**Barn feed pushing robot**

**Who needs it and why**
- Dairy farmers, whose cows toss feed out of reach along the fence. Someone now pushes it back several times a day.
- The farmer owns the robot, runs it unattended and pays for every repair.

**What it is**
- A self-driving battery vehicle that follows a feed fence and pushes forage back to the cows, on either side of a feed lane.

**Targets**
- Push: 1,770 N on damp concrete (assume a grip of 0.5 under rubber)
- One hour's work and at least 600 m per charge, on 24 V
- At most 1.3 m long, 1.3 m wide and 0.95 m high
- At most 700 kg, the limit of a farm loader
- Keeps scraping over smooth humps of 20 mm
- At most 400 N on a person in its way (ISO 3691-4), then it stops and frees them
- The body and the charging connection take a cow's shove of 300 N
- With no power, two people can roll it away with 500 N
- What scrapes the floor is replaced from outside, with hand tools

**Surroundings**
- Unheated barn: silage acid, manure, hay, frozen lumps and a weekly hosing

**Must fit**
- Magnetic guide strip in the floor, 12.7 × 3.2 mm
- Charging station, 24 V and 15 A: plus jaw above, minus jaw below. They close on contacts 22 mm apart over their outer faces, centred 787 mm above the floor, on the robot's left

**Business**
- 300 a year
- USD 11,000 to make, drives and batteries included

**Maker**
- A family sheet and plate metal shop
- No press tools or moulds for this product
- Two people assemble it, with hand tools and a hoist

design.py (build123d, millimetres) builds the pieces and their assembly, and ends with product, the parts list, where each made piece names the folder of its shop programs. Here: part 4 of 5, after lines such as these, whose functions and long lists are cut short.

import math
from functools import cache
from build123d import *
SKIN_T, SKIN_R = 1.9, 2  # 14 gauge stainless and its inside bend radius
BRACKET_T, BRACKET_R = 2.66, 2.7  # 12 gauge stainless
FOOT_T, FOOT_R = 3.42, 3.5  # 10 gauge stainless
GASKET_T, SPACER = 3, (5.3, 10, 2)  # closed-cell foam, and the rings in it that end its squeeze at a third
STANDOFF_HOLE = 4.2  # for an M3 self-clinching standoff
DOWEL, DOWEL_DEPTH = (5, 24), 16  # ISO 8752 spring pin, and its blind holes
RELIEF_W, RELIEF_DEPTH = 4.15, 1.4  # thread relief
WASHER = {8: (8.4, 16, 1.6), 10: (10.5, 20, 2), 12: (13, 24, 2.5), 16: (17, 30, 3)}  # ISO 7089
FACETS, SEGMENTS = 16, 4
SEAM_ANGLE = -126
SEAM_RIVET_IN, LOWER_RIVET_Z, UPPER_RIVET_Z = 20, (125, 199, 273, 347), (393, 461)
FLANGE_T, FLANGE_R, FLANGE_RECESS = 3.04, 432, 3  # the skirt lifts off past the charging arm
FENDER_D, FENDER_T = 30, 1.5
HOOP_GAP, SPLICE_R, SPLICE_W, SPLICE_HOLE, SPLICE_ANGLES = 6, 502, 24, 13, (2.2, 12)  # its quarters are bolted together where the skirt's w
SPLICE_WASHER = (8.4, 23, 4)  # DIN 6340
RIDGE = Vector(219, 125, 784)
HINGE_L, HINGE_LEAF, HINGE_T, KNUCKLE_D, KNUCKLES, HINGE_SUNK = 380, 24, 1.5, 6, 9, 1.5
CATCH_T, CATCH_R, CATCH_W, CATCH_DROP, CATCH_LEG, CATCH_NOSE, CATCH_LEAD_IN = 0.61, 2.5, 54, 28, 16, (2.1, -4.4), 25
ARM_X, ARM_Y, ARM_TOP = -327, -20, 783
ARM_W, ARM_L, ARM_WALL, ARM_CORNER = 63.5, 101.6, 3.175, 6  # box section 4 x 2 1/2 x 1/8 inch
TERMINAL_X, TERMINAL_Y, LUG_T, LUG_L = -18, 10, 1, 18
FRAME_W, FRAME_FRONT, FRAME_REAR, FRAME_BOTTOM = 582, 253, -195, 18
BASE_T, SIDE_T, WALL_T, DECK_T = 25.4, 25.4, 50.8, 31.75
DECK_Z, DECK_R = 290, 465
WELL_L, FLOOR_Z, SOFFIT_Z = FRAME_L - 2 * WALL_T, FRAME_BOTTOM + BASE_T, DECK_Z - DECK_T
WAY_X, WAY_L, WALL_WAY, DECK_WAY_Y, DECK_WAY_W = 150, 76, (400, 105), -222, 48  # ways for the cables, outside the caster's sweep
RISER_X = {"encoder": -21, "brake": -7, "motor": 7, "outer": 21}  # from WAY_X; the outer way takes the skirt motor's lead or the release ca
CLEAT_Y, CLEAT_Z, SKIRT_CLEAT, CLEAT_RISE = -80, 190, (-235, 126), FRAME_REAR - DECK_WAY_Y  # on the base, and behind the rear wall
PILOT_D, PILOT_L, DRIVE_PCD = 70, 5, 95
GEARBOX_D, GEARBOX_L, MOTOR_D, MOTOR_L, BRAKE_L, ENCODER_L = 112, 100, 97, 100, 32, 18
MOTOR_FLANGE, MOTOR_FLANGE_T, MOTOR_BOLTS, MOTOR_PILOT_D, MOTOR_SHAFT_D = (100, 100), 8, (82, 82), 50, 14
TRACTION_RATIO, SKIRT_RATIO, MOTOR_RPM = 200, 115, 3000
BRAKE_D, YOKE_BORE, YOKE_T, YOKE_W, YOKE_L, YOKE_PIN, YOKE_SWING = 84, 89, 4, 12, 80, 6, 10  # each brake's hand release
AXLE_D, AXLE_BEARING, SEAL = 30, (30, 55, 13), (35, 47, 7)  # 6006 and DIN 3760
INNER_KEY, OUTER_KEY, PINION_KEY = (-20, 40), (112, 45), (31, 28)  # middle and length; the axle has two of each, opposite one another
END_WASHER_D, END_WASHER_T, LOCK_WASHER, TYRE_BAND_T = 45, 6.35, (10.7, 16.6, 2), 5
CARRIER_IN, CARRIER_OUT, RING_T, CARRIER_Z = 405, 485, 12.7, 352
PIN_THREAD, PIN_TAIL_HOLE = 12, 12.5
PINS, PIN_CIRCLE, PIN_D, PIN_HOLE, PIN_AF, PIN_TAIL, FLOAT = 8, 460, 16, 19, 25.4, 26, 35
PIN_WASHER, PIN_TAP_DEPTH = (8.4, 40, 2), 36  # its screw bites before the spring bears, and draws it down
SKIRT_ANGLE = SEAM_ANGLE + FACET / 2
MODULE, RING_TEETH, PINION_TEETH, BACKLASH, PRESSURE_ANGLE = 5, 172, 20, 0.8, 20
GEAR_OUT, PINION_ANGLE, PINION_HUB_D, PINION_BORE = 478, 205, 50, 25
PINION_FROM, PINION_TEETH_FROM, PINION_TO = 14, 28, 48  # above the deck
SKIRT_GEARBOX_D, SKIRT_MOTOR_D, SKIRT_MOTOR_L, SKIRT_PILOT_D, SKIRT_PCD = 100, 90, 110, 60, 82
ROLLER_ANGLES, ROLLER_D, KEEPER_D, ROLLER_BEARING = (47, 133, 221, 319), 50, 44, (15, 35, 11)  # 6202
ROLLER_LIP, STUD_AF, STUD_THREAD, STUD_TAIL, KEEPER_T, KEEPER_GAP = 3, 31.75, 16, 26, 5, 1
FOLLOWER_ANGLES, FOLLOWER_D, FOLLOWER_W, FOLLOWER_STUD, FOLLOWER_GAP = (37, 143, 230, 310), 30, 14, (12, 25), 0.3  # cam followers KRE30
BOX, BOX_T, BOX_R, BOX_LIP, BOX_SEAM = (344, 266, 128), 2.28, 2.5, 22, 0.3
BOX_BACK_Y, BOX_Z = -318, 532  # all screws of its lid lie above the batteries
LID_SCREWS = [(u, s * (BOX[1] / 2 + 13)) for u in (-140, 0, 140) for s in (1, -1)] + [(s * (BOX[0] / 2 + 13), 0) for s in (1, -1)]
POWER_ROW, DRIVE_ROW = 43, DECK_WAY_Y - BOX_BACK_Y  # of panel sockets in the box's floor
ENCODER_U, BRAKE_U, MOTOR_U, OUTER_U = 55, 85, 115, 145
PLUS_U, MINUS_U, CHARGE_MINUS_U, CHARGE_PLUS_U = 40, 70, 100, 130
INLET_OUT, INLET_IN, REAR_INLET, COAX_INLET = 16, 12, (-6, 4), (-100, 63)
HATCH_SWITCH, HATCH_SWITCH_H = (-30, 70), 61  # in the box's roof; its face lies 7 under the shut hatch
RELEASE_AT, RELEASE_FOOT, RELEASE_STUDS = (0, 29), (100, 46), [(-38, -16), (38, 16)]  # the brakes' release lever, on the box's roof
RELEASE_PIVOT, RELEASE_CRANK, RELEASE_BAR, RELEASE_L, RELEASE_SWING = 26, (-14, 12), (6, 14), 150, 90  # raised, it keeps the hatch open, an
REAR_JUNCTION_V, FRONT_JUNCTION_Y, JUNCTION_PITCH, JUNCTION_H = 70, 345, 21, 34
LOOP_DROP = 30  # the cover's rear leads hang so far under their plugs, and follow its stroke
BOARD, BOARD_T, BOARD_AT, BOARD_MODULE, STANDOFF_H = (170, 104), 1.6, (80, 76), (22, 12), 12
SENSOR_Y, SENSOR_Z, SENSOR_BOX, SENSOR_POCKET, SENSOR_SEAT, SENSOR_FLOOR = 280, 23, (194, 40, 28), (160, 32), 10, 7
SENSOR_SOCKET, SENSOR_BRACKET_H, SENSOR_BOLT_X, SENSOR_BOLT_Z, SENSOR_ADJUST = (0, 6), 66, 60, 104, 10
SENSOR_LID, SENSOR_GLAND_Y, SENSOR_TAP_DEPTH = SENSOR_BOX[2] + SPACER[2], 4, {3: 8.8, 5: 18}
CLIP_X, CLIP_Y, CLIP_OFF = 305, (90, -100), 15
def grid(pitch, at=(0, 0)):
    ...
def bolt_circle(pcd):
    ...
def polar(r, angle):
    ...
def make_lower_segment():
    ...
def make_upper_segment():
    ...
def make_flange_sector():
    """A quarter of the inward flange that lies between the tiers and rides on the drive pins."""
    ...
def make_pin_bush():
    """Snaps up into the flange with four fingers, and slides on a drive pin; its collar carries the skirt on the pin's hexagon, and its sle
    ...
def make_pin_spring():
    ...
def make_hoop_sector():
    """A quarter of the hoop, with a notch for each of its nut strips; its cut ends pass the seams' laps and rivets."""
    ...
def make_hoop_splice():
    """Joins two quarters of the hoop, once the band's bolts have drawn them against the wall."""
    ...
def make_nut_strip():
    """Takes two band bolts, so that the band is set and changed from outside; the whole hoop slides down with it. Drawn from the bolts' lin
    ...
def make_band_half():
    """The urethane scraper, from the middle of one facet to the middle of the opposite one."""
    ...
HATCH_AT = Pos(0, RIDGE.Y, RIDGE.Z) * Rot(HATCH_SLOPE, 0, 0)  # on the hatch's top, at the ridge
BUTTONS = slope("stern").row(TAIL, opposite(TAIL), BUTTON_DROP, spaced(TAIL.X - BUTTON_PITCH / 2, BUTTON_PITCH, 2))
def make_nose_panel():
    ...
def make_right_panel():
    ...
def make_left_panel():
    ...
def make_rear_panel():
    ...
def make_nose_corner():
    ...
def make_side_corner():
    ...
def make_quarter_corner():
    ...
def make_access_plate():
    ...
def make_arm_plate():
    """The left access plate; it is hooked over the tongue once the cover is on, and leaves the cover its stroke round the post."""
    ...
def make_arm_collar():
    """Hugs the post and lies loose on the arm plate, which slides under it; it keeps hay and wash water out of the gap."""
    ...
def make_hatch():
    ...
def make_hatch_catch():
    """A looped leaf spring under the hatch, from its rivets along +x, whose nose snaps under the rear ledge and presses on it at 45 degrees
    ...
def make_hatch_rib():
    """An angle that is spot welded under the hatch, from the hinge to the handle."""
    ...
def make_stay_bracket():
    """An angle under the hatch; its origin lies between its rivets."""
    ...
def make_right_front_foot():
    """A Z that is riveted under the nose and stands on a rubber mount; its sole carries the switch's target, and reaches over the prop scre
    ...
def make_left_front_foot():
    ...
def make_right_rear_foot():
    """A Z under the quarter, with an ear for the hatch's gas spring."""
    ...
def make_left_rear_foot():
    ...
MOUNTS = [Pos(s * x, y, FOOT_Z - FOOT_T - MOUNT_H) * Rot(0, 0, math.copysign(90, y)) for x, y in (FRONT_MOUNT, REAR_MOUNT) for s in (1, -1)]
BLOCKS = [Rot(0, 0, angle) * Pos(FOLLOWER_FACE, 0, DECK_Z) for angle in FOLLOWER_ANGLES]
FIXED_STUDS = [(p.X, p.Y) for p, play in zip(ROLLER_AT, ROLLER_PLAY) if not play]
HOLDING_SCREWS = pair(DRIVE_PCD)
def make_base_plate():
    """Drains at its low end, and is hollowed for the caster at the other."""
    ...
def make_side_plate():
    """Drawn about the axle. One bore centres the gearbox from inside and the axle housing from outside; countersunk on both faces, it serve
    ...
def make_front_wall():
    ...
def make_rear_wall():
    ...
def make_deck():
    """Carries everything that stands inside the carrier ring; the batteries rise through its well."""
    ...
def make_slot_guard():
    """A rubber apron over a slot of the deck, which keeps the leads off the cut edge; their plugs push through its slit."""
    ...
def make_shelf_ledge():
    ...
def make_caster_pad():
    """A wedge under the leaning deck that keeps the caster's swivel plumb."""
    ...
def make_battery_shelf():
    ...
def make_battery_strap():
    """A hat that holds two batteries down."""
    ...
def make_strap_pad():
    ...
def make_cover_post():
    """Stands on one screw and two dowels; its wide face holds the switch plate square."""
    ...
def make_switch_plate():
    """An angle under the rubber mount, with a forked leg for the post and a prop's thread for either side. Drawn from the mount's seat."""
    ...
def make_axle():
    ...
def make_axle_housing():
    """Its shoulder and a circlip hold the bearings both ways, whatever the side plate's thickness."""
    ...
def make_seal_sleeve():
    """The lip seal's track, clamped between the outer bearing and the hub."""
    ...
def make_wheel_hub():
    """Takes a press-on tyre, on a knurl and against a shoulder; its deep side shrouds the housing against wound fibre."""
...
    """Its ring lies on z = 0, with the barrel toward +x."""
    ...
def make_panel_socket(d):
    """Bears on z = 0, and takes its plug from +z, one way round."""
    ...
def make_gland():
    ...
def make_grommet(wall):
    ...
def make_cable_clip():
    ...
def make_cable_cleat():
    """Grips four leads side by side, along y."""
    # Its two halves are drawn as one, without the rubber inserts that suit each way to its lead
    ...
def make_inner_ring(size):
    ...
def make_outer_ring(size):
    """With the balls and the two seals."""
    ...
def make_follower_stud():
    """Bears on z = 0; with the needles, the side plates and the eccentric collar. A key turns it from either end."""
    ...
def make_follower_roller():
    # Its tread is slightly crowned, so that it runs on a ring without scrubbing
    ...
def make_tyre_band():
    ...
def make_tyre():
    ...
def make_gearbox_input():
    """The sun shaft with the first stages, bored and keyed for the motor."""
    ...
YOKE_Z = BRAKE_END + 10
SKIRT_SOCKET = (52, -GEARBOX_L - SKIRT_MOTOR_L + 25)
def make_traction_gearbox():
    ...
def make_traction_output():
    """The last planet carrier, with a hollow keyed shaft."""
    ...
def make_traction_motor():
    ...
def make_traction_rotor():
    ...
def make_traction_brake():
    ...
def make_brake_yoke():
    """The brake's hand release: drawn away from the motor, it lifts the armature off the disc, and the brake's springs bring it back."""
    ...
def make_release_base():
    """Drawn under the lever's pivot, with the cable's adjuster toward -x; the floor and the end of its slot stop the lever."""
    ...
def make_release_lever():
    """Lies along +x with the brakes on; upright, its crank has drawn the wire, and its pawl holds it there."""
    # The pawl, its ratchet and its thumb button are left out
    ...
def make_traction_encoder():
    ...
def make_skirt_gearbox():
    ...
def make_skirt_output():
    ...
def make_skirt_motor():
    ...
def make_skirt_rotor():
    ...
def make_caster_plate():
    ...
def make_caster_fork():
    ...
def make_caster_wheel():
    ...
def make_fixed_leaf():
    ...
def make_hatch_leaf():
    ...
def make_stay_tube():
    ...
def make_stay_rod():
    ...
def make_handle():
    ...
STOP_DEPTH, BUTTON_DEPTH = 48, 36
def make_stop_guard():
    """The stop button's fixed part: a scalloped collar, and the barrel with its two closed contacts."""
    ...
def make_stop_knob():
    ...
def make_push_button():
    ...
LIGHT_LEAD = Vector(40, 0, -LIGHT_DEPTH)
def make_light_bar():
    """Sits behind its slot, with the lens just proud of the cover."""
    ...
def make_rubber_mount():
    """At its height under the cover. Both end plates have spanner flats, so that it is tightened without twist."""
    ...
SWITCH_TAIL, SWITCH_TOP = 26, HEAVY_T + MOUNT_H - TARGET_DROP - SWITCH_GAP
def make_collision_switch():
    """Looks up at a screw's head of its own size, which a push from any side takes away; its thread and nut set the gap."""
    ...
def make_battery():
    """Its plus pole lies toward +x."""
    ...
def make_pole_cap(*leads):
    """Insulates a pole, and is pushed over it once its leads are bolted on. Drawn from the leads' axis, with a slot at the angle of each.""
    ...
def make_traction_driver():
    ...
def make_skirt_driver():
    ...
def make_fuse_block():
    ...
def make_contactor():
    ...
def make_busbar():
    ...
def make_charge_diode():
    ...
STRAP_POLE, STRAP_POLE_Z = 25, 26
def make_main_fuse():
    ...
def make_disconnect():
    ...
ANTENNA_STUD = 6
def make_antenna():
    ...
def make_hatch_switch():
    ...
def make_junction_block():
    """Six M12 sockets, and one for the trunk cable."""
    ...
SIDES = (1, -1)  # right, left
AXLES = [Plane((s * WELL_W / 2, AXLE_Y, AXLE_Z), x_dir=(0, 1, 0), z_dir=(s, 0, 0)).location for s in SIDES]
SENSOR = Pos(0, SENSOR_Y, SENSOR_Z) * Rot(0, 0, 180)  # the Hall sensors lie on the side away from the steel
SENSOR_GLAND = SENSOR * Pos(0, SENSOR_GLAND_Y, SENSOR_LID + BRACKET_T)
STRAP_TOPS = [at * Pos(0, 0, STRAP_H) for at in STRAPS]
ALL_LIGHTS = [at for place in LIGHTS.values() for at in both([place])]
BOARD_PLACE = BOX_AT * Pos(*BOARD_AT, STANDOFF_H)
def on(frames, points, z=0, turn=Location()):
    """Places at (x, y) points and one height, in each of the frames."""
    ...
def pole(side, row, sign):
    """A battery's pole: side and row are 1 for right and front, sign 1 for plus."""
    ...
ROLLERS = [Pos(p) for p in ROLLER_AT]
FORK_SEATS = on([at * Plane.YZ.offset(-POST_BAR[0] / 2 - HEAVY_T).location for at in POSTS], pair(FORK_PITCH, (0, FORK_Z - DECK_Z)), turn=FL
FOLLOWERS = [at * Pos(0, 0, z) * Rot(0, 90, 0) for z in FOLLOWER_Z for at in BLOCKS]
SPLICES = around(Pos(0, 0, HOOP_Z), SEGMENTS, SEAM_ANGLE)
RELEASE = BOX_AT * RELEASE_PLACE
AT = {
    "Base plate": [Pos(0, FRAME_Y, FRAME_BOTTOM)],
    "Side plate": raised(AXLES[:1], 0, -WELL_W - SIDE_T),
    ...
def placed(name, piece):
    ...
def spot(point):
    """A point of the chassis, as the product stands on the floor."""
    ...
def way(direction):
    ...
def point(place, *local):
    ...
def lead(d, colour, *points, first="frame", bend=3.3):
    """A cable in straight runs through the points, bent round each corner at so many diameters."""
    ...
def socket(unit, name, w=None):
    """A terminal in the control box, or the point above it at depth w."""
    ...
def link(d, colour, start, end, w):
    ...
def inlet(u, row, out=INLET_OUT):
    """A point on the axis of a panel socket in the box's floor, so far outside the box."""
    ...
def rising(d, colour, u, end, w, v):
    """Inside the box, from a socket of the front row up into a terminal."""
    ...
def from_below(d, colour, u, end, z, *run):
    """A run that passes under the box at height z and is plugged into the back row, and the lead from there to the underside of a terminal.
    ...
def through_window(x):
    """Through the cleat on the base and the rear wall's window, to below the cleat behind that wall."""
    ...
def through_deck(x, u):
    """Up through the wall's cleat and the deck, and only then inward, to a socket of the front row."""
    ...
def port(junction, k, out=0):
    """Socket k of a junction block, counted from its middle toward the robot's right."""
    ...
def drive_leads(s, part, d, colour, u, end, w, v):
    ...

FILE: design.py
def release_cable():
    """A Bowden cable. Its sheath bears on the right brake's yoke and its wire pulls the left one, so that both get the same force."""
    right, left = (point(at, YOKE_L, 0, YOKE_Z + YOKE_T / 2) for at in AXLES)
    end, crank = (point(RELEASE, x, 0, RELEASE_CRANK[1]) for x in (-RELEASE_FOOT[0] / 2, RELEASE_CRANK[0]))
    x, low, beside, behind = WAY_X + RISER_X["outer"], FLOOR_Z + 6, BOX[0] / 2 + 11, BOX_BACK_Y - 18
    sheath = lead(5, "black", right, right + Vector(35, 0, 0), (x + 20, right.Y, low), (x, 10, low), (x, CLEAT_Y + 30, FLOOR_Z + CLEAT_RISE), *through_window(x), (x, DECK_WAY_Y, DECK_Z + 35),
                  (beside, behind, 410), (beside, behind, 470), (145, behind, end.Z), end + Vector(30, 0, 0), end, first="right yoke", bend=10)
    return [sheath, {"d": 1.6, "finish": "stainless steel", "through": [["left yoke", spot(left), [1, 0, 0]], *sheath["through"], ["release lever", spot(crank), [-1, 0, 0]]]}]


def looped(run, plug):
    """From a run on the cover down into a slack loop, and up again to a plug on the frame."""
    return [*run, *((p.X, p.Y, plug[0].Z - LOOP_DROP) for p in (run[-1], plug[0])), *plug]


def side_leads(s):
    """Motor, brake, encoder, lights, push button and collision switches of one side."""
    side, k = "right" if s > 0 else "left", int(s < 0)
    front_light, rear_light = ALL_LIGHTS[k], ALL_LIGHTS[2 + k]
    front_switch, rear_switch = (point(AT["Collision switch"][n + k], 0, 0, -SWITCH_TAIL) for n in (0, 2))
    button = min(BUTTONS, key=lambda at: -s * at.position.X)
    plugged = lambda junction, n, out: [port(junction, s * n, out), port(junction, s * n)]
    behind = lambda light: [point(light, LIGHT_LEAD), point(light, LIGHT_LEAD - Vector(0, 0, 30))]
    return [
        *drive_leads(s, "motor", 9, "orange", MOTOR_U, ("traction", f"{side} motor"), DRIVE_ROW - 10 * k, -95),
        *drive_leads(s, "brake", 5, "black", BRAKE_U, ("board", f"{side} brake"), 104, -36),
        *drive_leads(s, "encoder", 5, "green", ENCODER_U, ("traction", f"{side} encoder"), 110, -94),
        lead(4, "grey", *behind(front_light), (s * 105, 380, 560), (s * 105, 350, 440), *plugged(0, 2, 70)),
        lead(4, "grey", *looped(behind(rear_light), plugged(1, 2, 55))),
        lead(4, "grey", *looped([point(button, 0, 0, -BUTTON_DEPTH), point(button, 0, 0, -BUTTON_DEPTH - 30)], plugged(1, 1, 55))),
        lead(4, "yellow", front_switch, front_switch - Vector(0, 0, 170), *plugged(0, 3, 40)),
        lead(4, "yellow", rear_switch, rear_switch - Vector(0, 0, 40), (s * 200, -345, 520), *plugged(1, 3, 30)),
    ]


def down_the_arm(top, side=0, up=0):
    """From a point in the head of the post down it, out through the grommet, and round the cover's rear post."""
    outlet = AT["Arm grommet"][0].position + Vector(side, 0, up)
    return [top, top - Vector(0, 0, 60), (outlet.X, ARM_Y, outlet.Z + 60), (outlet.X, ARM_Y, outlet.Z), (outlet.X, -140, outlet.Z), (2 * side - 265, -255, outlet.Z)]


def charge_leads(k, colour, u, end):
    lug, z = AT["Cable lug"][k], DECK_Z + 40 - 12 * k
    return from_below(5, colour, u, end, z, point(lug, LUG_L, 0, 3.2), *down_the_arm(point(lug, LUG_L + 17, 0, 3.2), -2.7 * SIDES[k]), (-205, BOX_BACK_Y + POWER_ROW, z))


def cables():
    east, north = Vector(8, 0, 0), Vector(0, 8, 0)
    fuse_in, fuse_out = (point(STRAP_TOPS[0], s * STRAP_POLE, s * 20, STRAP_POLE_Z) for s in (-1, 1))
    switch_in, switch_out = (point(STRAP_TOPS[1], s * STRAP_POLE, -28, STRAP_POLE_Z) for s in SIDES)
    plus, minus, behind_batteries = pole(1, -1, 1), pole(-1, 1, -1), FRAME_REAR + 27
    skirt, outer = point(AT["Skirt motor"][0], -SKIRT_SOCKET[0], 0, SKIRT_SOCKET[1]), -WAY_X - RISER_X["outer"]
    sensor = point(SENSOR, *SENSOR_SOCKET, SENSOR_SEAT + BOARD_T)
    stop, clip_x, clip_z = point(AT["Stop guard"][0], 0, 0, -STOP_DEPTH), CLIP_X - CLIP_OFF, DECK_Z + 5
    antenna, coax, hatch, rear = (AT[name][-1] for name in ("Antenna", "Coax socket", "Hatch switch", "Signal socket"))
    return [
        *[lead(9, "black", pole(-1, row, 1) + east, pole(1, row, -1) - east) for row in SIDES],
        *[lead(9, colour, pole(s, -1, s) + north, pole(s, 1, s) - north) for s, colour in ((1, "red"), (-1, "black"))],
        lead(9, "red", plus - east, plus - east * 3.5, fuse_in + east * 2.5, fuse_in),
        lead(9, "red", fuse_out, switch_in),
        *from_below(9, "red", PLUS_U, ("contactor", "battery"), DECK_Z + 8, switch_out, (-PLUS_U, switch_out.Y, switch_out.Z), (-PLUS_U, behind_batteries, switch_out.Z), (-PLUS_U, behind_batteries, DECK_Z + 8)),
        *from_below(9, "black", MINUS_U, ("busbar", "battery"), DECK_Z + 8, pole(-1, -1, -1) - north, (minus.X, -60, minus.Z), (minus.X, behind_batteries, minus.Z + 12),
                    (-MINUS_U, behind_batteries, minus.Z + 12), (-MINUS_U, behind_batteries, DECK_Z + 8)),
        *charge_leads(0, "red", CHARGE_PLUS_U, ("diode", "plus in")),
        *charge_leads(1, "black", CHARGE_MINUS_U, ("diode", "minus in")),
        link(5, "red", ("diode", "plus"), ("contactor", "charger"), 90),
        link(5, "black", ("diode", "minus"), ("busbar", "charger"), 78),
        link(7, "red", ("contactor", "traction"), ("traction", "plus"), 78),
        link(7, "black", ("busbar", "traction"), ("traction", "minus"), 110),
        link(5, "red", ("contactor", "skirt"), ("fuses", "skirt in"), 72),
        link(5, "red", ("fuses", "skirt out"), ("skirt", "plus"), 84),
        link(5, "black", ("busbar", "skirt"), ("skirt", "minus"), 110),
        link(3, "red", ("contactor", "logic"), ("fuses", "logic in"), 122),
        link(3, "red", ("fuses", "logic out"), ("board", "supply"), 122),
        link(3, "black", ("busbar", "logic"), ("board", "supply"), 78),
        link(4, "grey", ("board", "coil"), ("contactor", "coil"), 82),
        link(4, "violet", ("board", "bus"), ("traction", "bus in"), 78),
        link(4, "violet", ("traction", "bus out"), ("skirt", "bus"), 110),
        lead(2, "black", *down_the_arm(point(antenna, 0, 0, -ANTENNA_STUD), up=4), point(coax, 0, 0, INLET_OUT + 20), point(coax, 0, 0, INLET_OUT)),
        lead(2, "black", point(coax, 0, 0, -INLET_IN), point(coax, 0, 0, -INLET_IN - 10), point(BOARD_PLACE, *BOARD_MODULE, 50), point(BOARD_PLACE, *BOARD_MODULE, BOARD_T)),
        lead(4, "yellow", point(hatch, 0, 0, -INLET_IN), point(hatch, 0, 0, -INLET_IN - 30), socket("board", "hatch", 62), socket("board", "hatch")),
        lead(9, "orange", skirt, skirt - Vector(0, 33, 0), skirt + Vector(44, -33, 0), (SKIRT_CLEAT[0] - 35, DECK_WAY_Y, skirt.Z), (outer, DECK_WAY_Y, skirt.Z), *through_deck(outer, OUTER_U)),
        rising(9, "orange", OUTER_U, ("skirt", "motor"), 122, -60),
        *side_leads(1),
        *side_leads(-1),
        *release_cable(),
        lead(5, "violet", sensor, point(SENSOR_GLAND, 0, 0, 25), (0, SENSOR_Y - SENSOR_GLAND_Y, DECK_Z + 75), port(0, 0, 41), port(0, 0)),
        lead(5, "yellow", stop, stop - Vector(0, 0, 60), (0, -20, 600), (0, -20, 480), (-JUNCTION_PITCH, 160, 440), port(0, -1, 110), port(0, -1), first="hatch"),
        lead(7, "grey", port(0, 1), port(0, 1, 40), (70, 290, DECK_Z + 74), (115, 260, clip_z), (228, 260, clip_z), (clip_x, 190, clip_z), (clip_x, -150, clip_z), (255, -201, clip_z),
             (205, -201, clip_z), (165, -201, DECK_Z + 40), inlet(-OUTER_U, DRIVE_ROW, INLET_OUT + 16), inlet(-OUTER_U, DRIVE_ROW)),
        rising(7, "grey", -OUTER_U, ("board", "front"), 72, -102),
        lead(7, "grey", port(1, 0), port(1, 0, 28), point(rear, 0, 0, JUNCTION_H + 28), point(rear, 0, 0, INLET_OUT)),
        lead(7, "grey", point(rear, 0, 0, -INLET_IN), point(rear, 0, 0, -90), socket("board", "rear", 90), socket("board", "rear")),
    ]


# ================================================================ words for the product's description
def copies(name, *numbers):
    return [f"{name}-{k}" for k in numbers or range(1, len(AT[name]) + 1)]


def every(*names):
    return [copy for name in names for copy in copies(name)]


def nth(k, *names):
    return [f"{name}-{k}" for name in names]


def put(names, direction=(0, 0, 1), travel=400):
    return {"put": names, "from": way(direction), "travel": travel}


def stride(direction, length):
    return [length * v for v in way(direction)]


def fit(name, *numbers, travel=40, along=(0, 0, 1)):
    """Steps that bring copies in along their own axes, those of one direction together."""
    steps = {}
    for k in numbers or range(1, len(AT[name]) + 1):
        at = AT[name][k - 1]
        steps.setdefault(tuple(way(point(at, *along) - at.position)), []).append(f"{name}-{k}")
    return [{"put": names, "from": list(direction), "travel": travel} for direction, names in steps.items()]


def aside(name, steps, direction=(0, 0, 1), travel=600):
    """A group that is built on the bench, and then put in."""
    return [{"group": name, "steps": steps}, put([f"@{name}"], direction, travel)]


def hinge(name, moves, at, axis, parent="frame", **words):
    return {"name": name, "type": "hinge", "on": parent, "moves": moves, "at": spot(at), "axis": way(axis), **words}


def made(name, material, finish, **words):
    return {name: {"folder": name.lower().replace(" ", "_"), "material": material, "finish": finish, **words}}


def bought(name, what, finish="stainless steel", **words):
    return {name: {"bought": what, "finish": finish, **words}}


def thread(d, pitch, start, end, male=False):
    return {"male": male, "d": d, "pitch": pitch, "from": list(start), "to": list(end)}

def tapped(d, pitch, points, top, depth):
    return [thread(d, pitch, (*p, top), (*p, top - depth)) for p in points]


def male(d, pitch, top, length):
    return [thread(d, pitch, (0, 0, top), (0, 0, top - length), male=True)]


STAINLESS, STEEL, FRAME_COAT, ZINC = "stainless steel 304", "mild steel S235", "black paint", "zinc steel"
URETHANE = "rubber"  # cast urethane of 80 Shore A
FOAM = "foam"  # closed-cell EPDM, self-adhesive
TRACTION_MOTOR, SKIRT_MOTOR = "DC motor 24 V 375 W 3000 rpm with spring-applied brake, hand release and encoder", "DC motor 24 V 300 W 3000 rpm"
TRACTION_GEARBOX, SKIRT_GEARBOX = f"planetary gearbox {TRACTION_RATIO}:1, hollow output", f"planetary gearbox {SKIRT_RATIO}:1"
MOTOR_THREADS = tapped(6, 1, grid(MOTOR_BOLTS), 12 - GEARBOX_L, 12)
CASTER_NAME, GAS_SPRING, PIANO_HINGE = "swivel castor 200 x 50, polyurethane tread, 500 kg", "gas spring 6/15, 90 N", "stainless piano hinge 48 x 380"
STOP_BUTTON, BLIND_RIVET = "emergency stop switch 22 mm, two closed contacts, with guard", "blind rivet ISO 15983 4.8 A2"
PRESS_ON_TYRE = "press-on solid tyre 10 x 4 x 6 1/2"
RELEASE_LEVER = "parking brake lever with ratchet, for a Bowden cable, 28 mm of pull"
AXLE_BALL_BEARING, CAM_FOLLOWER = "ball bearing 6006-2RS 30x55x13", "cam follower KRE30 with eccentric collar, sealed, stainless, crowned"
EFFICIENCY = 0.75  # of a three-stage gearbox
WHEEL_TORQUE = round(375 / (MOTOR_RPM * math.pi / 30) * TRACTION_RATIO * EFFICIENCY)
SKIRT_GEARING = SKIRT_RATIO * RING_TEETH / PINION_TEETH
SKIRT_TORQUE = round(300 / (MOTOR_RPM * math.pi / 30) * SKIRT_GEARING * EFFICIENCY * 0.95)
WHEELS = {1: "right", 2: "left"}


def wheel_steps(k):
    s, twins = SIDES[k - 1], (2 * k - 1, 2 * k)
    out = (s, 0, 0)
    return [
        {"group": f"{WHEELS[k]} drive", "steps": [
            put(nth(k, "Traction gearbox", "Traction input", "Traction output")), put(nth(k, "Traction motor", "Traction rotor", "Traction brake", "Brake yoke", "Traction encoder"), (-s, 0, 0), 40),
            *fit("Motor screw", *range(4 * k - 3, 4 * k + 1), travel=160)]},
        {"put": [f"@{WHEELS[k]} drive"], "path": [[-8 * s, 0, 0], [400 * v for v in way((0, 0, 1))]]}, *fit("Holding screw", *twins, travel=50),
        *aside(f"{WHEELS[k]} axle", [
            put(nth(k, "Axle")),
            *[put(nth(n, "Axle bearing inner", "Axle bearing outer"), (s * end, 0, 0), 90) for n, end in zip(twins, (-1, 1))],
            put(nth(k, "Axle housing"), out, 140), put(nth(k, "Axle circlip"), (-s, 0, 0), 70), put(nth(k, "Axle seal"), out, 70), put(nth(k, "Seal sleeve"), out, 70),
            *[put(nth(n, "Gearbox key", "Hub key"), (0, side, 0), 20) for n, side in zip(twins, (1, -1))]], out, 100),
        *fit("Housing screw", *range(4 * k - 3, 4 * k + 1), travel=70),
        *aside(f"{WHEELS[k]} wheel", [put(nth(k, "Wheel hub")), put(nth(k, "Tyre", "Tyre band"), out, 110)], out, 120),
        *fit("End washer", k), *fit("Lock washer", k), *fit("End screw", k),
    ]


def tier_steps(name, side):
    return [put(copies(name, k + 1), Vector(1, 0).rotate(Axis.Z, SKIRT_ANGLE + 90 * k) if k == SEGMENTS - 1 else Vector(1, 0).rotate(Axis.Z, SKIRT_ANGLE + 90 * k + 20), 150) for k in range(SEGMENTS)] + fit("Seam rivet", *side, travel=15)


def foot_steps(k, foot):
    """A foot with its mount, switch and target. They are centred on one another on the bench, and stay so when the cover comes off."""
    below = (0, 0, -1)
    return aside(f"foot {k}", [
        put(every(foot)), *aside(f"target {k}", [*fit("Target screw", k), *fit("Target nut", k)], below, 30), *fit("Target nut", k + len(MOUNTS), travel=20),
        *aside(f"switch {k}", [
            *fit("Switch plate", k), *fit("Collision switch", k, along=below), *aside(f"prop {k}", [*fit("Prop screw", k), *fit("Prop nut", k, along=below)], travel=20),
            *fit("Rubber mount", k), *fit("Mount nut", k, travel=25)], below, 40),
        *fit("Foot screw", k, travel=20)], below, 100)


def over_tongue(name, rise):
    """A plate that is slipped along the charging tongue and then let down the post."""
    return {"put": every(name), "path": [stride((0, 0, 1), rise), stride((-1, 0, 0), 70), stride((0, 0, 1), 150)]}


def hoop_steps(k):
    """A quarter of the hoop is welded aside, raised clear of the skirt's wall, and then laid against it."""
    count = FACETS // SEGMENTS
    inward = Vector(-1, 0).rotate(Axis.Z, SEAM_ANGLE + (k - 0.5) * 360 / SEGMENTS)
    return [{"group": f"hoop {k}", "steps": [put(nth(k, "Hoop sector")), *fit("Nut strip", *range(count * (k - 1) + 1, count * k + 1))]},
            {"put": [f"@hoop {k}"], "path": [stride(inward, HOOP_GAP), stride((0, 0, -1), 150)]}]


def order():
    lower_rivets, spacers, back, below = SEGMENTS * len(LOWER_RIVET_Z), len(LID_SCREWS), (0, -1, 0), (0, 0, -1)
    top, inner_studs = Plane(HATCH_AT).z_dir, range(1, len(BOX_STUDS) + 1)
    lower_followers, upper_followers = range(1, len(BLOCKS) + 1), range(len(BLOCKS) + 1, len(FOLLOWERS) + 1)
    followers = lambda numbers: [*[put(nth(k, "Follower stud", "Follower roller"), Plane(FOLLOWERS[k - 1]).z_dir, 30) for k in numbers],
                                 *fit("Follower washer", *numbers, travel=15), *fit("Follower nut", *numbers, travel=15)]
    return [
        put(every("Base plate")), *[put([wall]) for wall in every("Front wall", "Rear wall")], put(every("Shelf ledge")),
        *[put(nth(k, "Side plate"), (SIDES[k - 1], 0, 0), 50) for k in WHEELS], put(every("Deck")), put(every("Caster pad"), (0, 0, -1), 50),
        *fit("Lifting eye"), *fit("Dowel"), *fit("Cable cleat"), *fit("Cleat screw", travel=60), *fit("Slot guard"),
        *wheel_steps(1), *wheel_steps(2),
        put(every("Caster plate", "Caster fork", "Caster wheel"), (0, 0, -1), 60), *fit("Caster screw"),
        *aside("sensor bar", [
            *fit("Sensor housing"), *fit("Sensor board"), *fit("Board screw", 7, 8),
            *aside("sensor lid", [*fit("Sensor bracket"), *fit("Gland"), *fit("Gland nut", 1), *fit("Sensor gasket", along=(0, 0, -1)),
                                  *fit("Gasket spacer", spacers + 1, spacers + 2, along=(0, 0, -1))], travel=40), *fit("Sensor screw")], (0, 1, 0), 60),
        *fit("Bracket washer"), *fit("Bracket screw"),
        *fit("Drive plate"), *fit("Drive washer"), *fit("Drive screw"),
        *aside("skirt drive", [put(every("Skirt gearbox", "Skirt input", "Skirt output")), put(every("Skirt motor", "Skirt rotor"), (0, 0, -1), 40),
                               *fit("Motor screw", 9, 10, 11, 12, travel=120), *fit("Pinion key", along=(1, 0, 0))], (0, 0, -1), 320),
        *fit("Gearbox screw"), *fit("Pinion"), *fit("End washer", 3), *fit("Lock washer", 3), *fit("End screw", 3), *fit("Pinion hood", travel=70), *fit("Hood screw"),
        *fit("Roller stud"), *fit("Eccentric stud", travel=70), *fit("Stud washer"), *fit("Stud nut"),
        *[step for k in range(1, len(ROLLERS) + 1) for step in aside(f"roller {k}", [
            put(nth(k, "Roller")), *[put(nth(n, "Roller bearing inner", "Roller bearing outer"), (0, 0, -1), 30) for n in (2 * k, 2 * k - 1)]], travel=40)],
        *fit("Roller keeper"), *fit("Keeper screw"), *fit("Follower block"), *fit("Block screw", travel=120), *followers(lower_followers),
        *aside("carrier", [*fit("Gear ring"), *fit("Carrier ring"), *fit("Drive pin")]), *followers(upper_followers),
        put(every("Cover post")), {"put": copies("Post screw", 1, 2), "path": [stride(below, 70), stride((0, 1, 0), 250)]}, *fit("Post screw", 3, 4, travel=70),
        *fit("Sensor guard", travel=60), *fit("Guard screw"),
        put(every("Battery shelf")), *fit("Shelf screw"), put(every("Battery")),
        *[step for k, unit in ((1, "Main fuse"), (2, "Disconnect")) for step in aside(f"strap {k}", [
            put(nth(k, "Battery strap")), put(copies("Strap stud", 2 * k - 1, 2 * k), (0, 0, -1), 20), put(copies("Strap pad", 2 * k - 1, 2 * k), (0, 0, -1), 110), *fit(unit), *fit("Strap nut", 2 * k - 1, 2 * k)])],
        *fit("Strap screw"), *fit("Pole cap"), *fit("Corner pole cap"), *fit("Straight pole cap"),
        *aside("control box", [
            put(every("Control box")), *fit("Box stud", along=(0, 0, -1)), *fit("Standoff", along=(0, 0, -1)), *fit("Lid nut", travel=10),
            *[step for name in INLETS for step in fit(name, travel=20)], *fit("Gland nut", *range(2, len(AT["Gland nut"]) + 1), travel=12), *fit("Socket nut", travel=12), *fit("Coax nut", travel=12),
            put(every("Traction driver", "Skirt driver", "Fuse block", "Contactor", "Busbar", "Charge diode"), (0, 1, 0), 150),
            *fit("Box nut", *inner_studs), *fit("Control board", travel=140), *fit("Board screw", *range(1, 7)),
            *aside("hatch switch", [*fit("Hatch switch"), *fit("Switch nut", 1, along=below)], travel=20), *fit("Switch nut", 2, travel=12),
            put(every("Box stand"), back, 30), put(nth(2, "Junction block"), back, 30), put(every("Release base", "Release lever"), travel=30),
            *fit("Box nut", *range(len(BOX_STUDS) + 1, len(AT["Box nut"]) + 1)),
            *fit("Lid gasket"), *fit("Gasket spacer", *range(1, spacers + 1)), *fit("Box lid"), *fit("Lid screw")]),
        *fit("Stand screw"), *fit("Junction block", 1), *fit("Cable clip"), *fit("Clip screw"),
        *aside("skirt", [
            *tier_steps("Lower segment", range(1, lower_rivets + 1)), put(copies("Flange sector", 1)), *[put(copies("Flange sector", k)) for k in (2, 3, 4)],
            *aside("upper tier", tier_steps("Upper segment", range(lower_rivets + 1, len(AT["Seam rivet"]) + 1)), travel=50), *fit("Flange rivet", travel=15), *fit("Pin bush", along=below, travel=60),
            *[step for k in range(1, SEGMENTS + 1) for step in hoop_steps(k)],
            *[step for k in (1, 2) for step in fit("Band half", k, travel=60, along=(0, 0, -1))], *fit("Band washer"), *fit("Band bolt"),
            *[{"put": [splice], "path": [stride((0, 0, 1), 20), stride((-at.position.X, -at.position.Y, 0), 150)]} for splice, at in zip(every("Hoop splice"), on(SPLICES, [(SPLICE_R, 0)]))],
            *fit("Splice washer"), *fit("Splice screw")], travel=800),
        *fit("Pin spring", travel=100), *fit("Pin washer"), *fit("Pin screw"),
        *aside("charging arm", [
            put(every("Arm foot")), put(every("Arm post")), put(every("Arm cap")), *fit("Arm grommet"), *fit("Antenna"),
            *aside("tongue", [put(every("Tongue")), *fit("Contact"), *fit("Contact screw"), *fit("Wing screw"), *fit("Terminal bolt"), *fit("Cable lug"), *fit("Terminal nut")], (-1, 0, 0), 80),
            *fit("Tongue screw")]),
        *fit("Arm screw", travel=300),
        # The fork screws are started loose, and tightened through the hatch once the cover sits on them
        *[step for k in range(1, len(FORK_SEATS) + 1) for step in aside(f"fork screw {k}", [*fit("Fork screw", k), *fit("Fork washer", k, along=below)], Plane(FORK_SEATS[k - 1]).z_dir, 30)],
        *aside("cover", [
            put(every("Rear panel")), put(every("Right panel"), (1, -1, 1), 100), put(every("Left panel"), (-1, -1, 1), 100), put(every("Nose panel"), (0, 1, 1), 100),
            put(every("Nose corner", "Side corner", "Quarter corner"), (0, 0, -1), 90), *fit("Cover rivet", travel=15), *fit("Plate nut", travel=10),
            *fit("Access plate"), *fit("Light bar", along=(0, 0, -1), travel=20), *fit("Light screw"),
            *fit("Push button"), *fit("Panel nut", 1, 2),
            *[step for k, foot in enumerate(("Right front foot", "Left front foot", "Right rear foot", "Left rear foot"), 1) for step in foot_steps(k, foot)], *fit("Foot rivet", travel=15)], travel=350),
        over_tongue("Arm plate", 65), *fit("Plate screw"), over_tongue("Arm collar", 59),
        *[step for k in WHEELS for step in aside(f"stay {k}", [put(nth(k, "Stay tube", "Stay rod")), put(nth(k, "Stay bracket")), *fit("Stay pin", k), *fit("Stay nut", k)], travel=150)],
        *fit("Stay pin", 3, 4), *fit("Stay nut", 3, 4, travel=12),
        {"group": "hatch", "steps": [
            put(every("Hatch")), put(every("Hatch rib"), -top, 20), put(every("Hatch leaf", "Fixed leaf"), -top, 20), *fit("Handle"), *fit("Handle screw"), put(every("Stop guard", "Stop knob"), top, 60), *fit("Panel nut", 3, travel=60),
            put(every("Hatch catch"), -top, 20), *fit("Catch rivet", travel=15)]},
        {"put": ["@hatch"], "path": [[25 * v for v in way(point(AT["Fixed leaf"][0], 0, 1, 0) - RIDGE + Vector(RIDGE.X, 0, 0))], [0, 0, 100]]},
        *fit("Hinge rivet", travel=15), *fit("Stay rivet", travel=15),
    ]


if __name__ == "__main__":
    assembly = Compound(children=[
        *placed("Base plate", make_base_plate()),  # Base plate
        *placed("Side plate", make_side_plate()),  # Side plate
        *placed("Front wall", make_front_wall()),  # Front wall
        *placed("Rear wall", make_rear_wall()),  # Rear wall
        *placed("Shelf ledge", make_shelf_ledge()),  # Shelf ledge
        *placed("Deck", make_deck()),  # Deck
        *placed("Caster pad", make_caster_pad()),  # Caster pad
        *placed("Lifting eye", make_lifting_eye()),  # Lifting eye
        *placed("Dowel", make_ring(3, *DOWEL)),  # Dowel
        *placed("Traction gearbox", make_traction_gearbox()),  # Traction gearbox
        *placed("Traction input", make_gearbox_input()),  # Traction input
        *placed("Traction output", make_traction_output()),  # Traction output
        *placed("Traction motor", make_traction_motor()),  # Traction motor
        *placed("Traction rotor", make_traction_rotor()),  # Traction rotor
        *placed("Traction brake", make_traction_brake()),  # Traction brake
        *placed("Brake yoke", make_brake_yoke()),  # Brake yoke
        *placed("Traction encoder", make_traction_encoder()),  # Traction encoder
        *placed("Axle", make_axle()),  # Axle
        *placed("Axle housing", make_axle_housing()),  # Axle housing
        *placed("Axle bearing inner", make_inner_ring(AXLE_BEARING)),  # Axle bearing inner
        *placed("Axle bearing outer", make_outer_ring(AXLE_BEARING)),  # Axle bearing outer
        *placed("Axle circlip", make_circlip()),  # Axle circlip
        *placed("Axle seal", make_ring(*SEAL)),  # Axle seal
        *placed("Seal sleeve", make_seal_sleeve()),  # Seal sleeve
        *placed("Gearbox key", make_key(AXLE_D, INNER_KEY[1])),  # Gearbox key
        *placed("Hub key", make_key(AXLE_D, OUTER_KEY[1])),  # Hub key
        *placed("Holding screw", make_sunk_screw(8, 40)),  # Holding screw
        *placed("Housing screw", make_cap_screw(10, 55)),  # Housing screw
        *placed("Wheel hub", make_wheel_hub()),  # Wheel hub
        *placed("Tyre", make_tyre()),  # Tyre
        *placed("Tyre band", make_tyre_band()),  # Tyre band
        *placed("End washer", make_end_washer()),  # End washer
        *placed("Lock washer", make_ring(*LOCK_WASHER)),  # Lock washer
        *placed("End screw", make_hex_screw(10, 30)),  # End screw
        *placed("Caster plate", make_caster_plate()),  # Caster plate
        *placed("Caster fork", make_caster_fork()),  # Caster fork
        *placed("Caster wheel", make_caster_wheel()),  # Caster wheel
        *placed("Caster screw", make_hex_screw(10, 25)),  # Caster screw
        *placed("Sensor housing", make_sensor_housing()),  # Sensor housing
        *placed("Sensor board", make_sensor_board()),  # Sensor board
        *placed("Sensor gasket", make_sensor_gasket()),  # Sensor gasket
        *placed("Sensor bracket", make_sensor_bracket()),  # Sensor bracket
        *placed("Sensor screw", make_button_screw(5, 16)),  # Sensor screw
        *placed("Bracket washer", make_ring(*WASHER[8])),  # Bracket washer
        *placed("Bracket screw", make_hex_screw(8, 20)),  # Bracket screw
        *placed("Sensor guard", make_sensor_guard()),  # Sensor guard
        *placed("Guard screw", make_hex_screw(10, 25)),  # Guard screw
        *placed("Battery shelf", make_battery_shelf()),  # Battery shelf
        *placed("Shelf screw", make_sunk_screw(6, 20)),  # Shelf screw
        *placed("Battery", make_battery()),  # Battery
        *placed("Pole cap", make_pole_cap(0)),  # Pole cap
        *placed("Corner pole cap", make_pole_cap(0, 90)),  # Corner pole cap
        *placed("Straight pole cap", make_pole_cap(0, 180)),  # Straight pole cap
        *placed("Battery strap", make_battery_strap()),  # Battery strap
        *placed("Strap stud", make_stud()),  # Strap stud
        *placed("Strap pad", make_strap_pad()),  # Strap pad
        *placed("Strap nut", make_locknut(5)),  # Strap nut
        *placed("Strap screw", make_hex_screw(8, 20)),  # Strap screw
        *placed("Main fuse", make_main_fuse()),  # Main fuse
        *placed("Disconnect", make_disconnect()),  # Disconnect
        *placed("Drive plate", make_drive_plate()),  # Drive plate
        *placed("Skirt gearbox", make_skirt_gearbox()),  # Skirt gearbox
        *placed("Skirt input", make_gearbox_input()),  # Skirt input
        *placed("Skirt output", make_skirt_output()),  # Skirt output
        *placed("Skirt motor", make_skirt_motor()),  # Skirt motor
        *placed("Skirt rotor", make_skirt_rotor()),  # Skirt rotor
        *placed("Motor screw", make_cap_screw(6, 20)),  # Motor screw
        *placed("Pinion", make_pinion()),  # Pinion
        *placed("Pinion key", make_key(PINION_BORE, PINION_KEY[1])),  # Pinion key
        *placed("Gearbox screw", make_cap_screw(8, 25)),  # Gearbox screw
        *placed("Drive washer", make_ring(*WASHER[10])),  # Drive washer
        *placed("Drive screw", make_hex_screw(10, 30)),  # Drive screw
        *placed("Pinion hood", make_pinion_hood()),  # Pinion hood
        *placed("Hood screw", make_button_screw(5, 10)),  # Hood screw
        *placed("Roller stud", make_roller_stud()),  # Roller stud
        *placed("Eccentric stud", make_eccentric_stud()),  # Eccentric stud
        *placed("Stud washer", make_ring(*WASHER[STUD_THREAD])),  # Stud washer
        *placed("Stud nut", make_locknut(STUD_THREAD)),  # Stud nut
        *placed("Roller", make_roller()),  # Roller
        *placed("Roller bearing inner", make_inner_ring(ROLLER_BEARING)),  # Roller bearing inner
        *placed("Roller bearing outer", make_outer_ring(ROLLER_BEARING)),  # Roller bearing outer
        *placed("Roller keeper", make_roller_keeper()),  # Roller keeper
        *placed("Keeper screw", make_cap_screw(8, 25)),  # Keeper screw
        *placed("Follower block", make_follower_block()),  # Follower block
        *placed("Block screw", make_cap_screw(8, 110)),  # Block screw
        *placed("Follower stud", make_follower_stud()),  # Follower stud
        *placed("Follower roller", make_follower_roller()),  # Follower roller
        *placed("Follower washer", make_ring(*WASHER[12])),  # Follower washer
        *placed("Follower nut", make_thin_nut(12, SPANNER[12], 6)),  # Follower nut
        *placed("Carrier ring", make_carrier_ring()),  # Carrier ring
        *placed("Gear ring", make_gear_ring()),  # Gear ring
        *placed("Drive pin", make_drive_pin()),  # Drive pin
        *placed("Pin washer", make_ring(*PIN_WASHER)),  # Pin washer
        *placed("Pin screw", make_hex_screw(8, 30)),  # Pin screw
        *placed("Pin bush", make_pin_bush()),  # Pin bush
        *placed("Pin spring", make_pin_spring()),  # Pin spring
        *placed("Lower segment", make_lower_segment()),  # Lower segment
        *placed("Upper segment", make_upper_segment()),  # Upper segment
        *placed("Flange sector", make_flange_sector()),  # Flange sector
        *placed("Seam rivet", make_rivet(2 * SKIN_T)),  # Seam rivet
        *placed("Flange rivet", make_rivet(2 * SKIN_T + FLANGE_T)),  # Flange rivet
        *placed("Band half", make_band_half()),  # Band half
        *placed("Band washer", make_ring(8.4, FENDER_D, FENDER_T)),  # Band washer
        *placed("Band bolt", make_button_screw(8, 20)),  # Band bolt
        *placed("Hoop sector", make_hoop_sector()),  # Hoop sector
        *placed("Nut strip", make_nut_strip()),  # Nut strip
        *placed("Hoop splice", make_hoop_splice()),  # Hoop splice
        *placed("Splice washer", make_ring(*SPLICE_WASHER)),  # Splice washer
        *placed("Splice screw", make_hex_screw(8, 20)),  # Splice screw
        *placed("Control box", make_control_box()),  # Control box
        *placed("Box stud", make_stud()),  # Box stud
        *placed("Box nut", make_locknut(5)),  # Box nut
        *placed("Standoff", make_ring(3, STANDOFF_HOLE, STANDOFF_H)),  # Standoff
        *placed("Control board", make_control_board()),  # Control board
        *placed("Board screw", make_button_screw(3, 8)),  # Board screw
        *placed("Traction driver", make_traction_driver()),  # Traction driver
        *placed("Skirt driver", make_skirt_driver()),  # Skirt driver
        *placed("Fuse block", make_fuse_block()),  # Fuse block
        *placed("Contactor", make_contactor()),  # Contactor
        *placed("Busbar", make_busbar()),  # Busbar
        *placed("Charge diode", make_charge_diode()),  # Charge diode
        *placed("Gland", make_gland()),  # Gland
        *placed("Gland nut", make_thin_nut(16, 20, 5)),  # Gland nut
        *placed("Signal socket", make_panel_socket(16)),  # Signal socket
        *placed("Motor socket", make_panel_socket(20)),  # Motor socket
        *placed("Power socket", make_panel_socket(20)),  # Power socket
        *placed("Socket nut", make_thin_nut(20, 24, 5)),  # Socket nut
        *placed("Coax socket", make_panel_socket(6)),  # Coax socket
        *placed("Coax nut", make_thin_nut(6, SPANNER[6], 3.2)),  # Coax nut
        *placed("Hatch switch", make_hatch_switch()),  # Hatch switch
        *placed("Switch nut", make_thin_nut(18, 24, 4)),  # Switch nut
        *placed("Lid nut", make_clinch_nut()),  # Lid nut
        *placed("Lid gasket", make_lid_gasket()),  # Lid gasket
        *placed("Gasket spacer", make_ring(*SPACER)),  # Gasket spacer
        *placed("Box lid", make_box_lid()),  # Box lid
        *placed("Lid screw", make_button_screw(5, 10)),  # Lid screw
        *placed("Box stand", make_box_stand()),  # Box stand
        *placed("Stand screw", make_hex_screw(8, 20)),  # Stand screw
        *placed("Junction block", make_junction_block()),  # Junction block
        *placed("Cable clip", make_cable_clip()),  # Cable clip
        *placed("Clip screw", make_button_screw(6, 16)),  # Clip screw
        *placed("Cable cleat", make_cable_cleat()),  # Cable cleat
        *placed("Cleat screw", make_cap_screw(6, 50)),  # Cleat screw
        *placed("Slot guard", make_slot_guard()),  # Slot guard
        *placed("Release base", make_release_base()),  # Release base
        *placed("Release lever", make_release_lever()),  # Release lever
        *placed("Arm foot", make_arm_foot()),  # Arm foot
        *placed("Arm post", make_arm_post()),  # Arm post
        *placed("Arm cap", make_arm_cap()),  # Arm cap
        *placed("Arm grommet", make_grommet(ARM_WALL)),  # Arm grommet
        *placed("Arm screw", make_hex_screw(8, 20)),  # Arm screw
        *placed("Tongue", make_tongue()),  # Tongue
        *placed("Contact", make_contact()),  # Contact
        *placed("Contact screw", make_button_screw(5, 10)),  # Contact screw
        *placed("Wing screw", make_button_screw(3, 6)),  # Wing screw
        *placed("Terminal bolt", make_button_screw(5, 10)),  # Terminal bolt
        *placed("Cable lug", make_cable_lug()),  # Cable lug
        *placed("Terminal nut", make_locknut(5)),  # Terminal nut
        *placed("Tongue screw", make_button_screw(5, 16)),  # Tongue screw
        *placed("Antenna", make_antenna()),  # Antenna
        *placed("Cover post", make_cover_post()),  # Cover post
        *placed("Post screw", make_cap_screw(12, 55)),  # Post screw
        *placed("Fork washer", make_ring(*WASHER[8])),  # Fork washer
        *placed("Fork screw", make_hex_screw(8, 25)),  # Fork screw
        *placed("Switch plate", make_switch_plate()),  # Switch plate
        *placed("Prop nut", make_thin_nut(6, SPANNER[6], NUT_H)),  # Prop nut
        *placed("Prop screw", make_hex_screw(6, 40)),  # Prop screw
        *placed("Collision switch", make_collision_switch()),  # Collision switch
        *placed("Rubber mount", make_rubber_mount()),  # Rubber mount
        *placed("Mount nut", make_locknut(8)),  # Mount nut
        *placed("Foot screw", make_hex_screw(8, 12)),  # Foot screw
        *placed("Target screw", make_hex_screw(6, 20)),  # Target screw
        *placed("Target nut", make_thin_nut(6, SPANNER[6], NUT_H)),  # Target nut
        *placed("Right front foot", make_right_front_foot()),  # Right front foot
        *placed("Left front foot", make_left_front_foot()),  # Left front foot
        *placed("Right rear foot", make_right_rear_foot()),  # Right rear foot
        *placed("Left rear foot", make_left_rear_foot()),  # Left rear foot
        *placed("Nose panel", make_nose_panel()),  # Nose panel
        *placed("Right panel", make_right_panel()),  # Right panel
        *placed("Left panel", make_left_panel()),  # Left panel
        *placed("Rear panel", make_rear_panel()),  # Rear panel
        *placed("Nose corner", make_nose_corner()),  # Nose corner
        *placed("Side corner", make_side_corner()),  # Side corner
        *placed("Quarter corner", make_quarter_corner()),  # Quarter corner
        *placed("Access plate", make_access_plate()),  # Access plate
        *placed("Arm plate", make_arm_plate()),  # Arm plate
        *placed("Arm collar", make_arm_collar()),  # Arm collar
        *placed("Cover rivet", make_rivet(2 * SKIN_T)),  # Cover rivet
        *placed("Foot rivet", make_rivet(SKIN_T + FOOT_T)),  # Foot rivet
        *placed("Plate nut", make_clinch_nut()),  # Plate nut
        *placed("Plate screw", make_button_screw(5, 8)),  # Plate screw
        *placed("Light bar", make_light_bar()),  # Light bar
        *placed("Light screw", make_button_screw(4, 10)),  # Light screw
        *placed("Push button", make_push_button()),  # Push button
        *placed("Panel nut", make_thin_nut(22, 26, 4)),  # Panel nut
        *placed("Hatch", make_hatch()),  # Hatch
        *placed("Hatch rib", make_hatch_rib()),  # Hatch rib
        *placed("Hatch leaf", make_hatch_leaf()),  # Hatch leaf
        *placed("Fixed leaf", make_fixed_leaf()),  # Fixed leaf
        *placed("Hinge rivet", make_rivet(SKIN_T + HINGE_T)),  # Hinge rivet
        *placed("Stop guard", make_stop_guard()),  # Stop guard
        *placed("Stop knob", make_stop_knob()),  # Stop knob
        *placed("Handle", make_handle()),  # Handle
        *placed("Handle screw", make_button_screw(8, 12)),  # Handle screw
        *placed("Hatch catch", make_hatch_catch()),  # Hatch catch
        *placed("Catch rivet", make_rivet(SKIN_T + CATCH_T)),  # Catch rivet
        *placed("Stay bracket", make_stay_bracket()),  # Stay bracket
        *placed("Stay rivet", make_rivet(SKIN_T + BRACKET_T)),  # Stay rivet
        *placed("Stay tube", make_stay_tube()),  # Stay tube
        *placed("Stay rod", make_stay_rod()),  # Stay rod
        *placed("Stay pin", make_shoulder_screw()),  # Stay pin
        *placed("Stay nut", make_locknut(6)),  # Stay nut
    ])

    product = {
        "name": "Barn feed pushing robot",
        "yearly": 300,
        "pieces": {
            **made("Base plate", STEEL, FRAME_COAT),
            **made("Side plate", STEEL, FRAME_COAT),
            **made("Front wall", STEEL, FRAME_COAT),
            **made("Rear wall", STEEL, FRAME_COAT),
            **made("Shelf ledge", STEEL, FRAME_COAT),
            **made("Deck", STEEL, FRAME_COAT, threads=tapped(STUD_THREAD, 2, FIXED_STUDS, 0, DECK_T)),
            **made("Caster pad", STEEL, FRAME_COAT),
            **bought("Lifting eye", "lifting eye bolt DIN 580 M12", ZINC, grams=180, threads=male(12, 1.75, 0, EYE_THREAD)),
            **bought("Dowel", "spring pin ISO 8752 5x24 A2"),
            **bought("Traction gearbox", TRACTION_GEARBOX, "dark grey paint", grams=2800, threads=tapped(10, 1.5, bolt_circle(DRIVE_PCD), 0, 22) + tapped(8, 1.25, HOLDING_SCREWS, 0, 18) + MOTOR_THREADS),
            **bought("Traction input", TRACTION_GEARBOX, "steel", grams=300),
            **bought("Traction output", TRACTION_GEARBOX, "steel", grams=900),
            **bought("Traction motor", TRACTION_MOTOR, "black paint", grams=2600),
            **bought("Traction rotor", TRACTION_MOTOR, "copper", grams=1500),
            **bought("Traction brake", TRACTION_MOTOR, ZINC, grams=800),
            **bought("Brake yoke", TRACTION_MOTOR, ZINC, grams=70),
            **bought("Traction encoder", TRACTION_MOTOR, "black plastic", grams=60),
            **made("Axle", "alloy steel 42CrMo4", "steel"),
            **made("Axle housing", STEEL, ZINC),

            **bought("Axle bearing inner", AXLE_BALL_BEARING, "steel", grams=35),
            **bought("Axle bearing outer", AXLE_BALL_BEARING, "steel", grams=85),
            **bought("Axle circlip", "circlip DIN 472 55x2", "blackened steel", material="spring steel", flexible=True),
            **bought("Axle seal", "shaft seal DIN 3760 35x47x7 NBR", "black rubber", material="rubber NBR", grams=12),
            **made("Seal sleeve", "stainless steel 303", "stainless steel"),
            **bought("Gearbox key", "parallel key DIN 6885 8x7x40", "steel"),
            **bought("Hub key", "parallel key DIN 6885 8x7x45", "steel"),
            **bought("Holding screw", "ISO10642 M8x40"),
            **bought("Housing screw", "ISO4762 M10x55"),
            **made("Wheel hub", "steel C45", ZINC),
            **bought("Tyre", PRESS_ON_TYRE, "black rubber", material="rubber"),
            **bought("Tyre band", PRESS_ON_TYRE, "blackened steel", material=STEEL),
            **made("End washer", STAINLESS, "stainless steel"),
            **bought("Lock washer", "wedge lock washer pair M10"),
            **bought("End screw", "ISO4017 M10x30"),
            **bought("Caster plate", CASTER_NAME, ZINC, grams=1100),
            **bought("Caster fork", CASTER_NAME, ZINC, grams=1400),
            **bought("Caster wheel", CASTER_NAME, "black plastic", grams=2500),
            **bought("Caster screw", "ISO4017 M10x25"),
            **made("Sensor housing", "acetal (POM)", "black plastic"),
            **made("Sensor board", "FR4", "green plastic"),
            **made("Sensor gasket", FOAM, "black rubber"),
            **made("Sensor bracket", STAINLESS, "stainless steel"),
            **bought("Sensor screw", "ISO7380 M5x16"),
            **bought("Bracket washer", "ISO7089 M8"),
            **bought("Bracket screw", "ISO4017 M8x20"),
            **made("Sensor guard", STAINLESS, "stainless steel"),
            **bought("Guard screw", "ISO4017 M10x25"),
            **made("Battery shelf", STEEL, FRAME_COAT),
            **bought("Shelf screw", "ISO10642 M6x20"),
            **bought("Battery", "AGM lead battery 12 V 60 Ah", "grey plastic", grams=20000),
            **bought("Pole cap", "rubber battery terminal cover, one lead", "black rubber", material="rubber"),
            **bought("Corner pole cap", "rubber battery terminal cover, two leads at a right angle", "black rubber", material="rubber"),
            **bought("Straight pole cap", "rubber battery terminal cover, two leads in line", "black rubber", material="rubber"),
            **made("Battery strap", STAINLESS, "stainless steel"),
            **bought("Strap stud", "STUD M5x16", material="hardened stainless steel 420"),  # the kind made for stainless sheet
            **made("Strap pad", FOAM, "black rubber"),
            **bought("Strap nut", "ISO7040 M5"),
            **bought("Strap screw", "ISO4017 M8x20"),
            **bought("Main fuse", "fuse holder in sealed housing IP67 with lead seals, and fuse 32 V 80 A", "black plastic", grams=130),
            **bought("Disconnect", "battery disconnect switch 48 V 200 A in sealed housing IP67 with lead seals", "red plastic", grams=280),
            **made("Drive plate", STEEL, ZINC),
            **bought("Skirt gearbox", SKIRT_GEARBOX, "dark grey paint", grams=2300, threads=tapped(8, 1.25, bolt_circle(SKIRT_PCD), 0, 22) + MOTOR_THREADS),
            **bought("Skirt input", SKIRT_GEARBOX, "steel", grams=300),
            **bought("Skirt output", SKIRT_GEARBOX, "steel", grams=1000, threads=tapped(10, 1.5, [(0, 0)], PINION_TO - 1, 26)),
            **bought("Skirt motor", SKIRT_MOTOR, "black paint", grams=2300),
            **bought("Skirt rotor", SKIRT_MOTOR, "copper", grams=1300),
            **bought("Motor screw", "ISO4762 M6x20"),
            **made("Pinion", "steel C45", "blackened steel"),
            **bought("Pinion key", "parallel key DIN 6885 8x7x28", "steel"),
            **bought("Gearbox screw", "ISO4762 M8x25"),
            **bought("Drive washer", "ISO7089 M10"),
            **bought("Drive screw", "ISO4017 M10x30"),
            **made("Pinion hood", STAINLESS, "stainless steel"),
            **bought("Hood screw", "ISO7380 M5x10"),
            **made("Roller stud", "alloy steel 42CrMo4", ZINC, threads=male(STUD_THREAD, 2, -RELIEF_W, STUD_TAIL - RELIEF_W)),
            **made("Eccentric stud", "alloy steel 42CrMo4", ZINC),
            **bought("Stud washer", "ISO7089 M16"),
            **bought("Stud nut", "ISO7040 M16"),
            **made("Roller", "steel C45", ZINC),
            **bought("Roller bearing inner", "BEARING 6202", "steel"),
            **bought("Roller bearing outer", "BEARING 6202", "steel"),
            **made("Roller keeper", "free-cutting steel 11SMnPb30", ZINC),
            **bought("Keeper screw", "ISO4762 M8x25"),
            **made("Follower block", STEEL, ZINC),
            **bought("Block screw", "ISO4762 M8x110"),
            **bought("Follower stud", CAM_FOLLOWER, grams=50, threads=male(FOLLOWER_STUD[0], 1.5, -12, FOLLOWER_STUD[1] - 12)),
            **bought("Follower roller", CAM_FOLLOWER, grams=45),
            **bought("Follower washer", "ISO7089 M12"),
            **bought("Follower nut", "ISO4035 M12x1.5"),
            **made("Carrier ring", "structural steel S355", ZINC),
            **made("Gear ring", "wear steel 450 HB", "blackened steel", threads=tapped(PIN_THREAD, 1.75, [polar(PIN_CIRCLE, k * 360 / PINS) for k in range(PINS)], RING_T, RING_T)),
            **made("Drive pin", "stainless steel 420", "stainless steel", threads=male(PIN_THREAD, 1.75, -RELIEF_W, PIN_TAIL - RELIEF_W)),
            **bought("Pin washer", "fender washer 8.4x40x2 A2"),
            **bought("Pin screw", "ISO4017 M8x30"),
            **made("Pin bush", "acetal (POM)", "white plastic"),
            **made("Pin spring", STAINLESS, "stainless steel"),
            **made("Lower segment", STAINLESS, "stainless steel"),
            **made("Upper segment", STAINLESS, "stainless steel"),
            **made("Flange sector", STAINLESS, "stainless steel"),
            **bought("Seam rivet", BLIND_RIVET, material=STAINLESS, set=True),
            **bought("Flange rivet", BLIND_RIVET, material=STAINLESS, set=True),
            **made("Band half", URETHANE, "#d2c414 plastic"),
            **bought("Band washer", "fender washer 8.4x30x1.5 A2"),
            **bought("Band bolt", "ISO7380 M8x20"),
            **made("Hoop sector", STAINLESS, "stainless steel"),
            **made("Nut strip", STAINLESS, "stainless steel"),
            **made("Hoop splice", STAINLESS, "stainless steel"),
            **bought("Splice washer", "heavy washer DIN 6340 8.4x23x4 A2"),
            **bought("Splice screw", "ISO4017 M8x20"),
            **made("Control box", "aluminium 5052-H32", "aluminium"),
            **bought("Box stud", "STUD M5x16"),
            **bought("Box nut", "ISO7040 M5"),
            **bought("Standoff", "STANDOFF M3x12"),
            **made("Control board", "FR4", "green plastic"),
            **bought("Board screw", "ISO7045 M3x8"),
            **bought("Traction driver", "DC motor controller 24 V, two channels of 60 A, CAN, enable and creep inputs, dynamic braking", "black paint", grams=450),
            **bought("Skirt driver", "DC motor controller 24 V 40 A, reversing, CAN", "black paint", grams=120),
            **bought("Fuse block", "blade fuse block 32 V, two ways, with fuses 30 A and 5 A", "black plastic", grams=50),
            **bought("Contactor", "DC contactor 100 A with mirror contact, coil 24 V 10 W", "black plastic", grams=400),
            **bought("Busbar", "insulated busbar 150 A, five terminals", "black plastic", grams=110),
            **bought("Charge diode", "ideal diode module 40 V 30 A with fuse 25 A", "blue paint", grams=90),
            **bought("Gland", "GLAND M16", "grey plastic"),
            **bought("Gland nut", "gland locknut M16x1.5", "grey plastic", grams=2, threads=tapped(16, 1.5, [(0, 0)], 5, 5)),
            **bought("Signal socket", "keyed panel socket M16, to 12 poles of 3 A, IP67", "nickel", grams=20, threads=male(16, 1.5, 0, INLET_IN)),
            **bought("Motor socket", "keyed panel socket M20, two poles of 40 A, IP67", "black plastic", grams=35, threads=male(20, 1.5, 0, INLET_IN)),
            **bought("Power socket", "keyed panel socket M20, one pole of 120 A, IP67", "orange plastic", grams=40, threads=male(20, 1.5, 0, INLET_IN)),
            **bought("Socket nut", "locknut M20x1.5", "nickel", grams=6, threads=tapped(20, 1.5, [(0, 0)], 5, 5)),
            **bought("Coax socket", "coaxial panel socket 50 ohm, M6, with U.FL lead", "nickel", grams=6, threads=male(6, 0.75, 0, INLET_IN)),
            **bought("Coax nut", "ISO4035 M6x0.75"),
            **bought("Hatch switch", "inductive safety switch M18, 12 mm on all metals, 24 V, two outputs", "nickel", grams=70, threads=male(18, 1, HATCH_SWITCH_H - 10, HATCH_SWITCH_H - 10 + INLET_IN)),
            **bought("Switch nut", "sealing locknut M18x1", "nickel", grams=6, threads=tapped(18, 1, [(0, 0)], 4, 4)),
            **bought("Lid nut", "CLINCH M5"),
            **made("Lid gasket", FOAM, "black rubber"),
            **bought("Gasket spacer", "spacer ring 5.3x10x2 A2"),
            **made("Box lid", "aluminium 5052-H32", "aluminium"),
            **bought("Lid screw", "ISO7380 M5x10"),
            **made("Box stand", STAINLESS, "stainless steel"),
            **bought("Stand screw", "ISO4017 M8x20"),
            **bought("Junction block", "M12 junction block 24 V, six ports and trunk, IP67", "yellow plastic", grams=160),
            **bought("Cable clip", "P-clip 7 mm", "black plastic", grams=3),
            **bought("Clip screw", "ISO7380 M6x16"),
            **bought("Cable cleat", "split multi-line cable clamp, four ways of 5 to 9, polyamide with rubber inserts", "black plastic", grams=35),
            **bought("Cleat screw", "ISO4762 M6x50"),
            **made("Slot guard", "rubber EPDM", "black rubber"),
            **bought("Release base", RELEASE_LEVER, ZINC, grams=260),
            **bought("Release lever", RELEASE_LEVER, "red plastic", grams=140),
            **made("Arm foot", STAINLESS, "stainless steel"),
            **made("Arm post", STAINLESS, "stainless steel"),
            **made("Arm cap", STAINLESS, "stainless steel"),
            **bought("Arm grommet", "grommet 12 in 16", "black rubber", material="rubber"),
            **bought("Arm screw", "ISO4017 M8x20"),
            **made("Tongue", "acetal (POM)", "white plastic"),
            **made("Contact", "copper", "nickel"),
            **bought("Contact screw", "ISO7380 M5x10"),
            **bought("Wing screw", "ISO7045 M3x6"),
            **bought("Terminal bolt", "ISO7380 M5x10"),
            **bought("Cable lug", "ring lug 4 mm2 M5, tinned copper", "nickel", material="copper"),
            **bought("Terminal nut", "ISO7040 M5"),
            **bought("Tongue screw", "ISO7380 M5x16"),
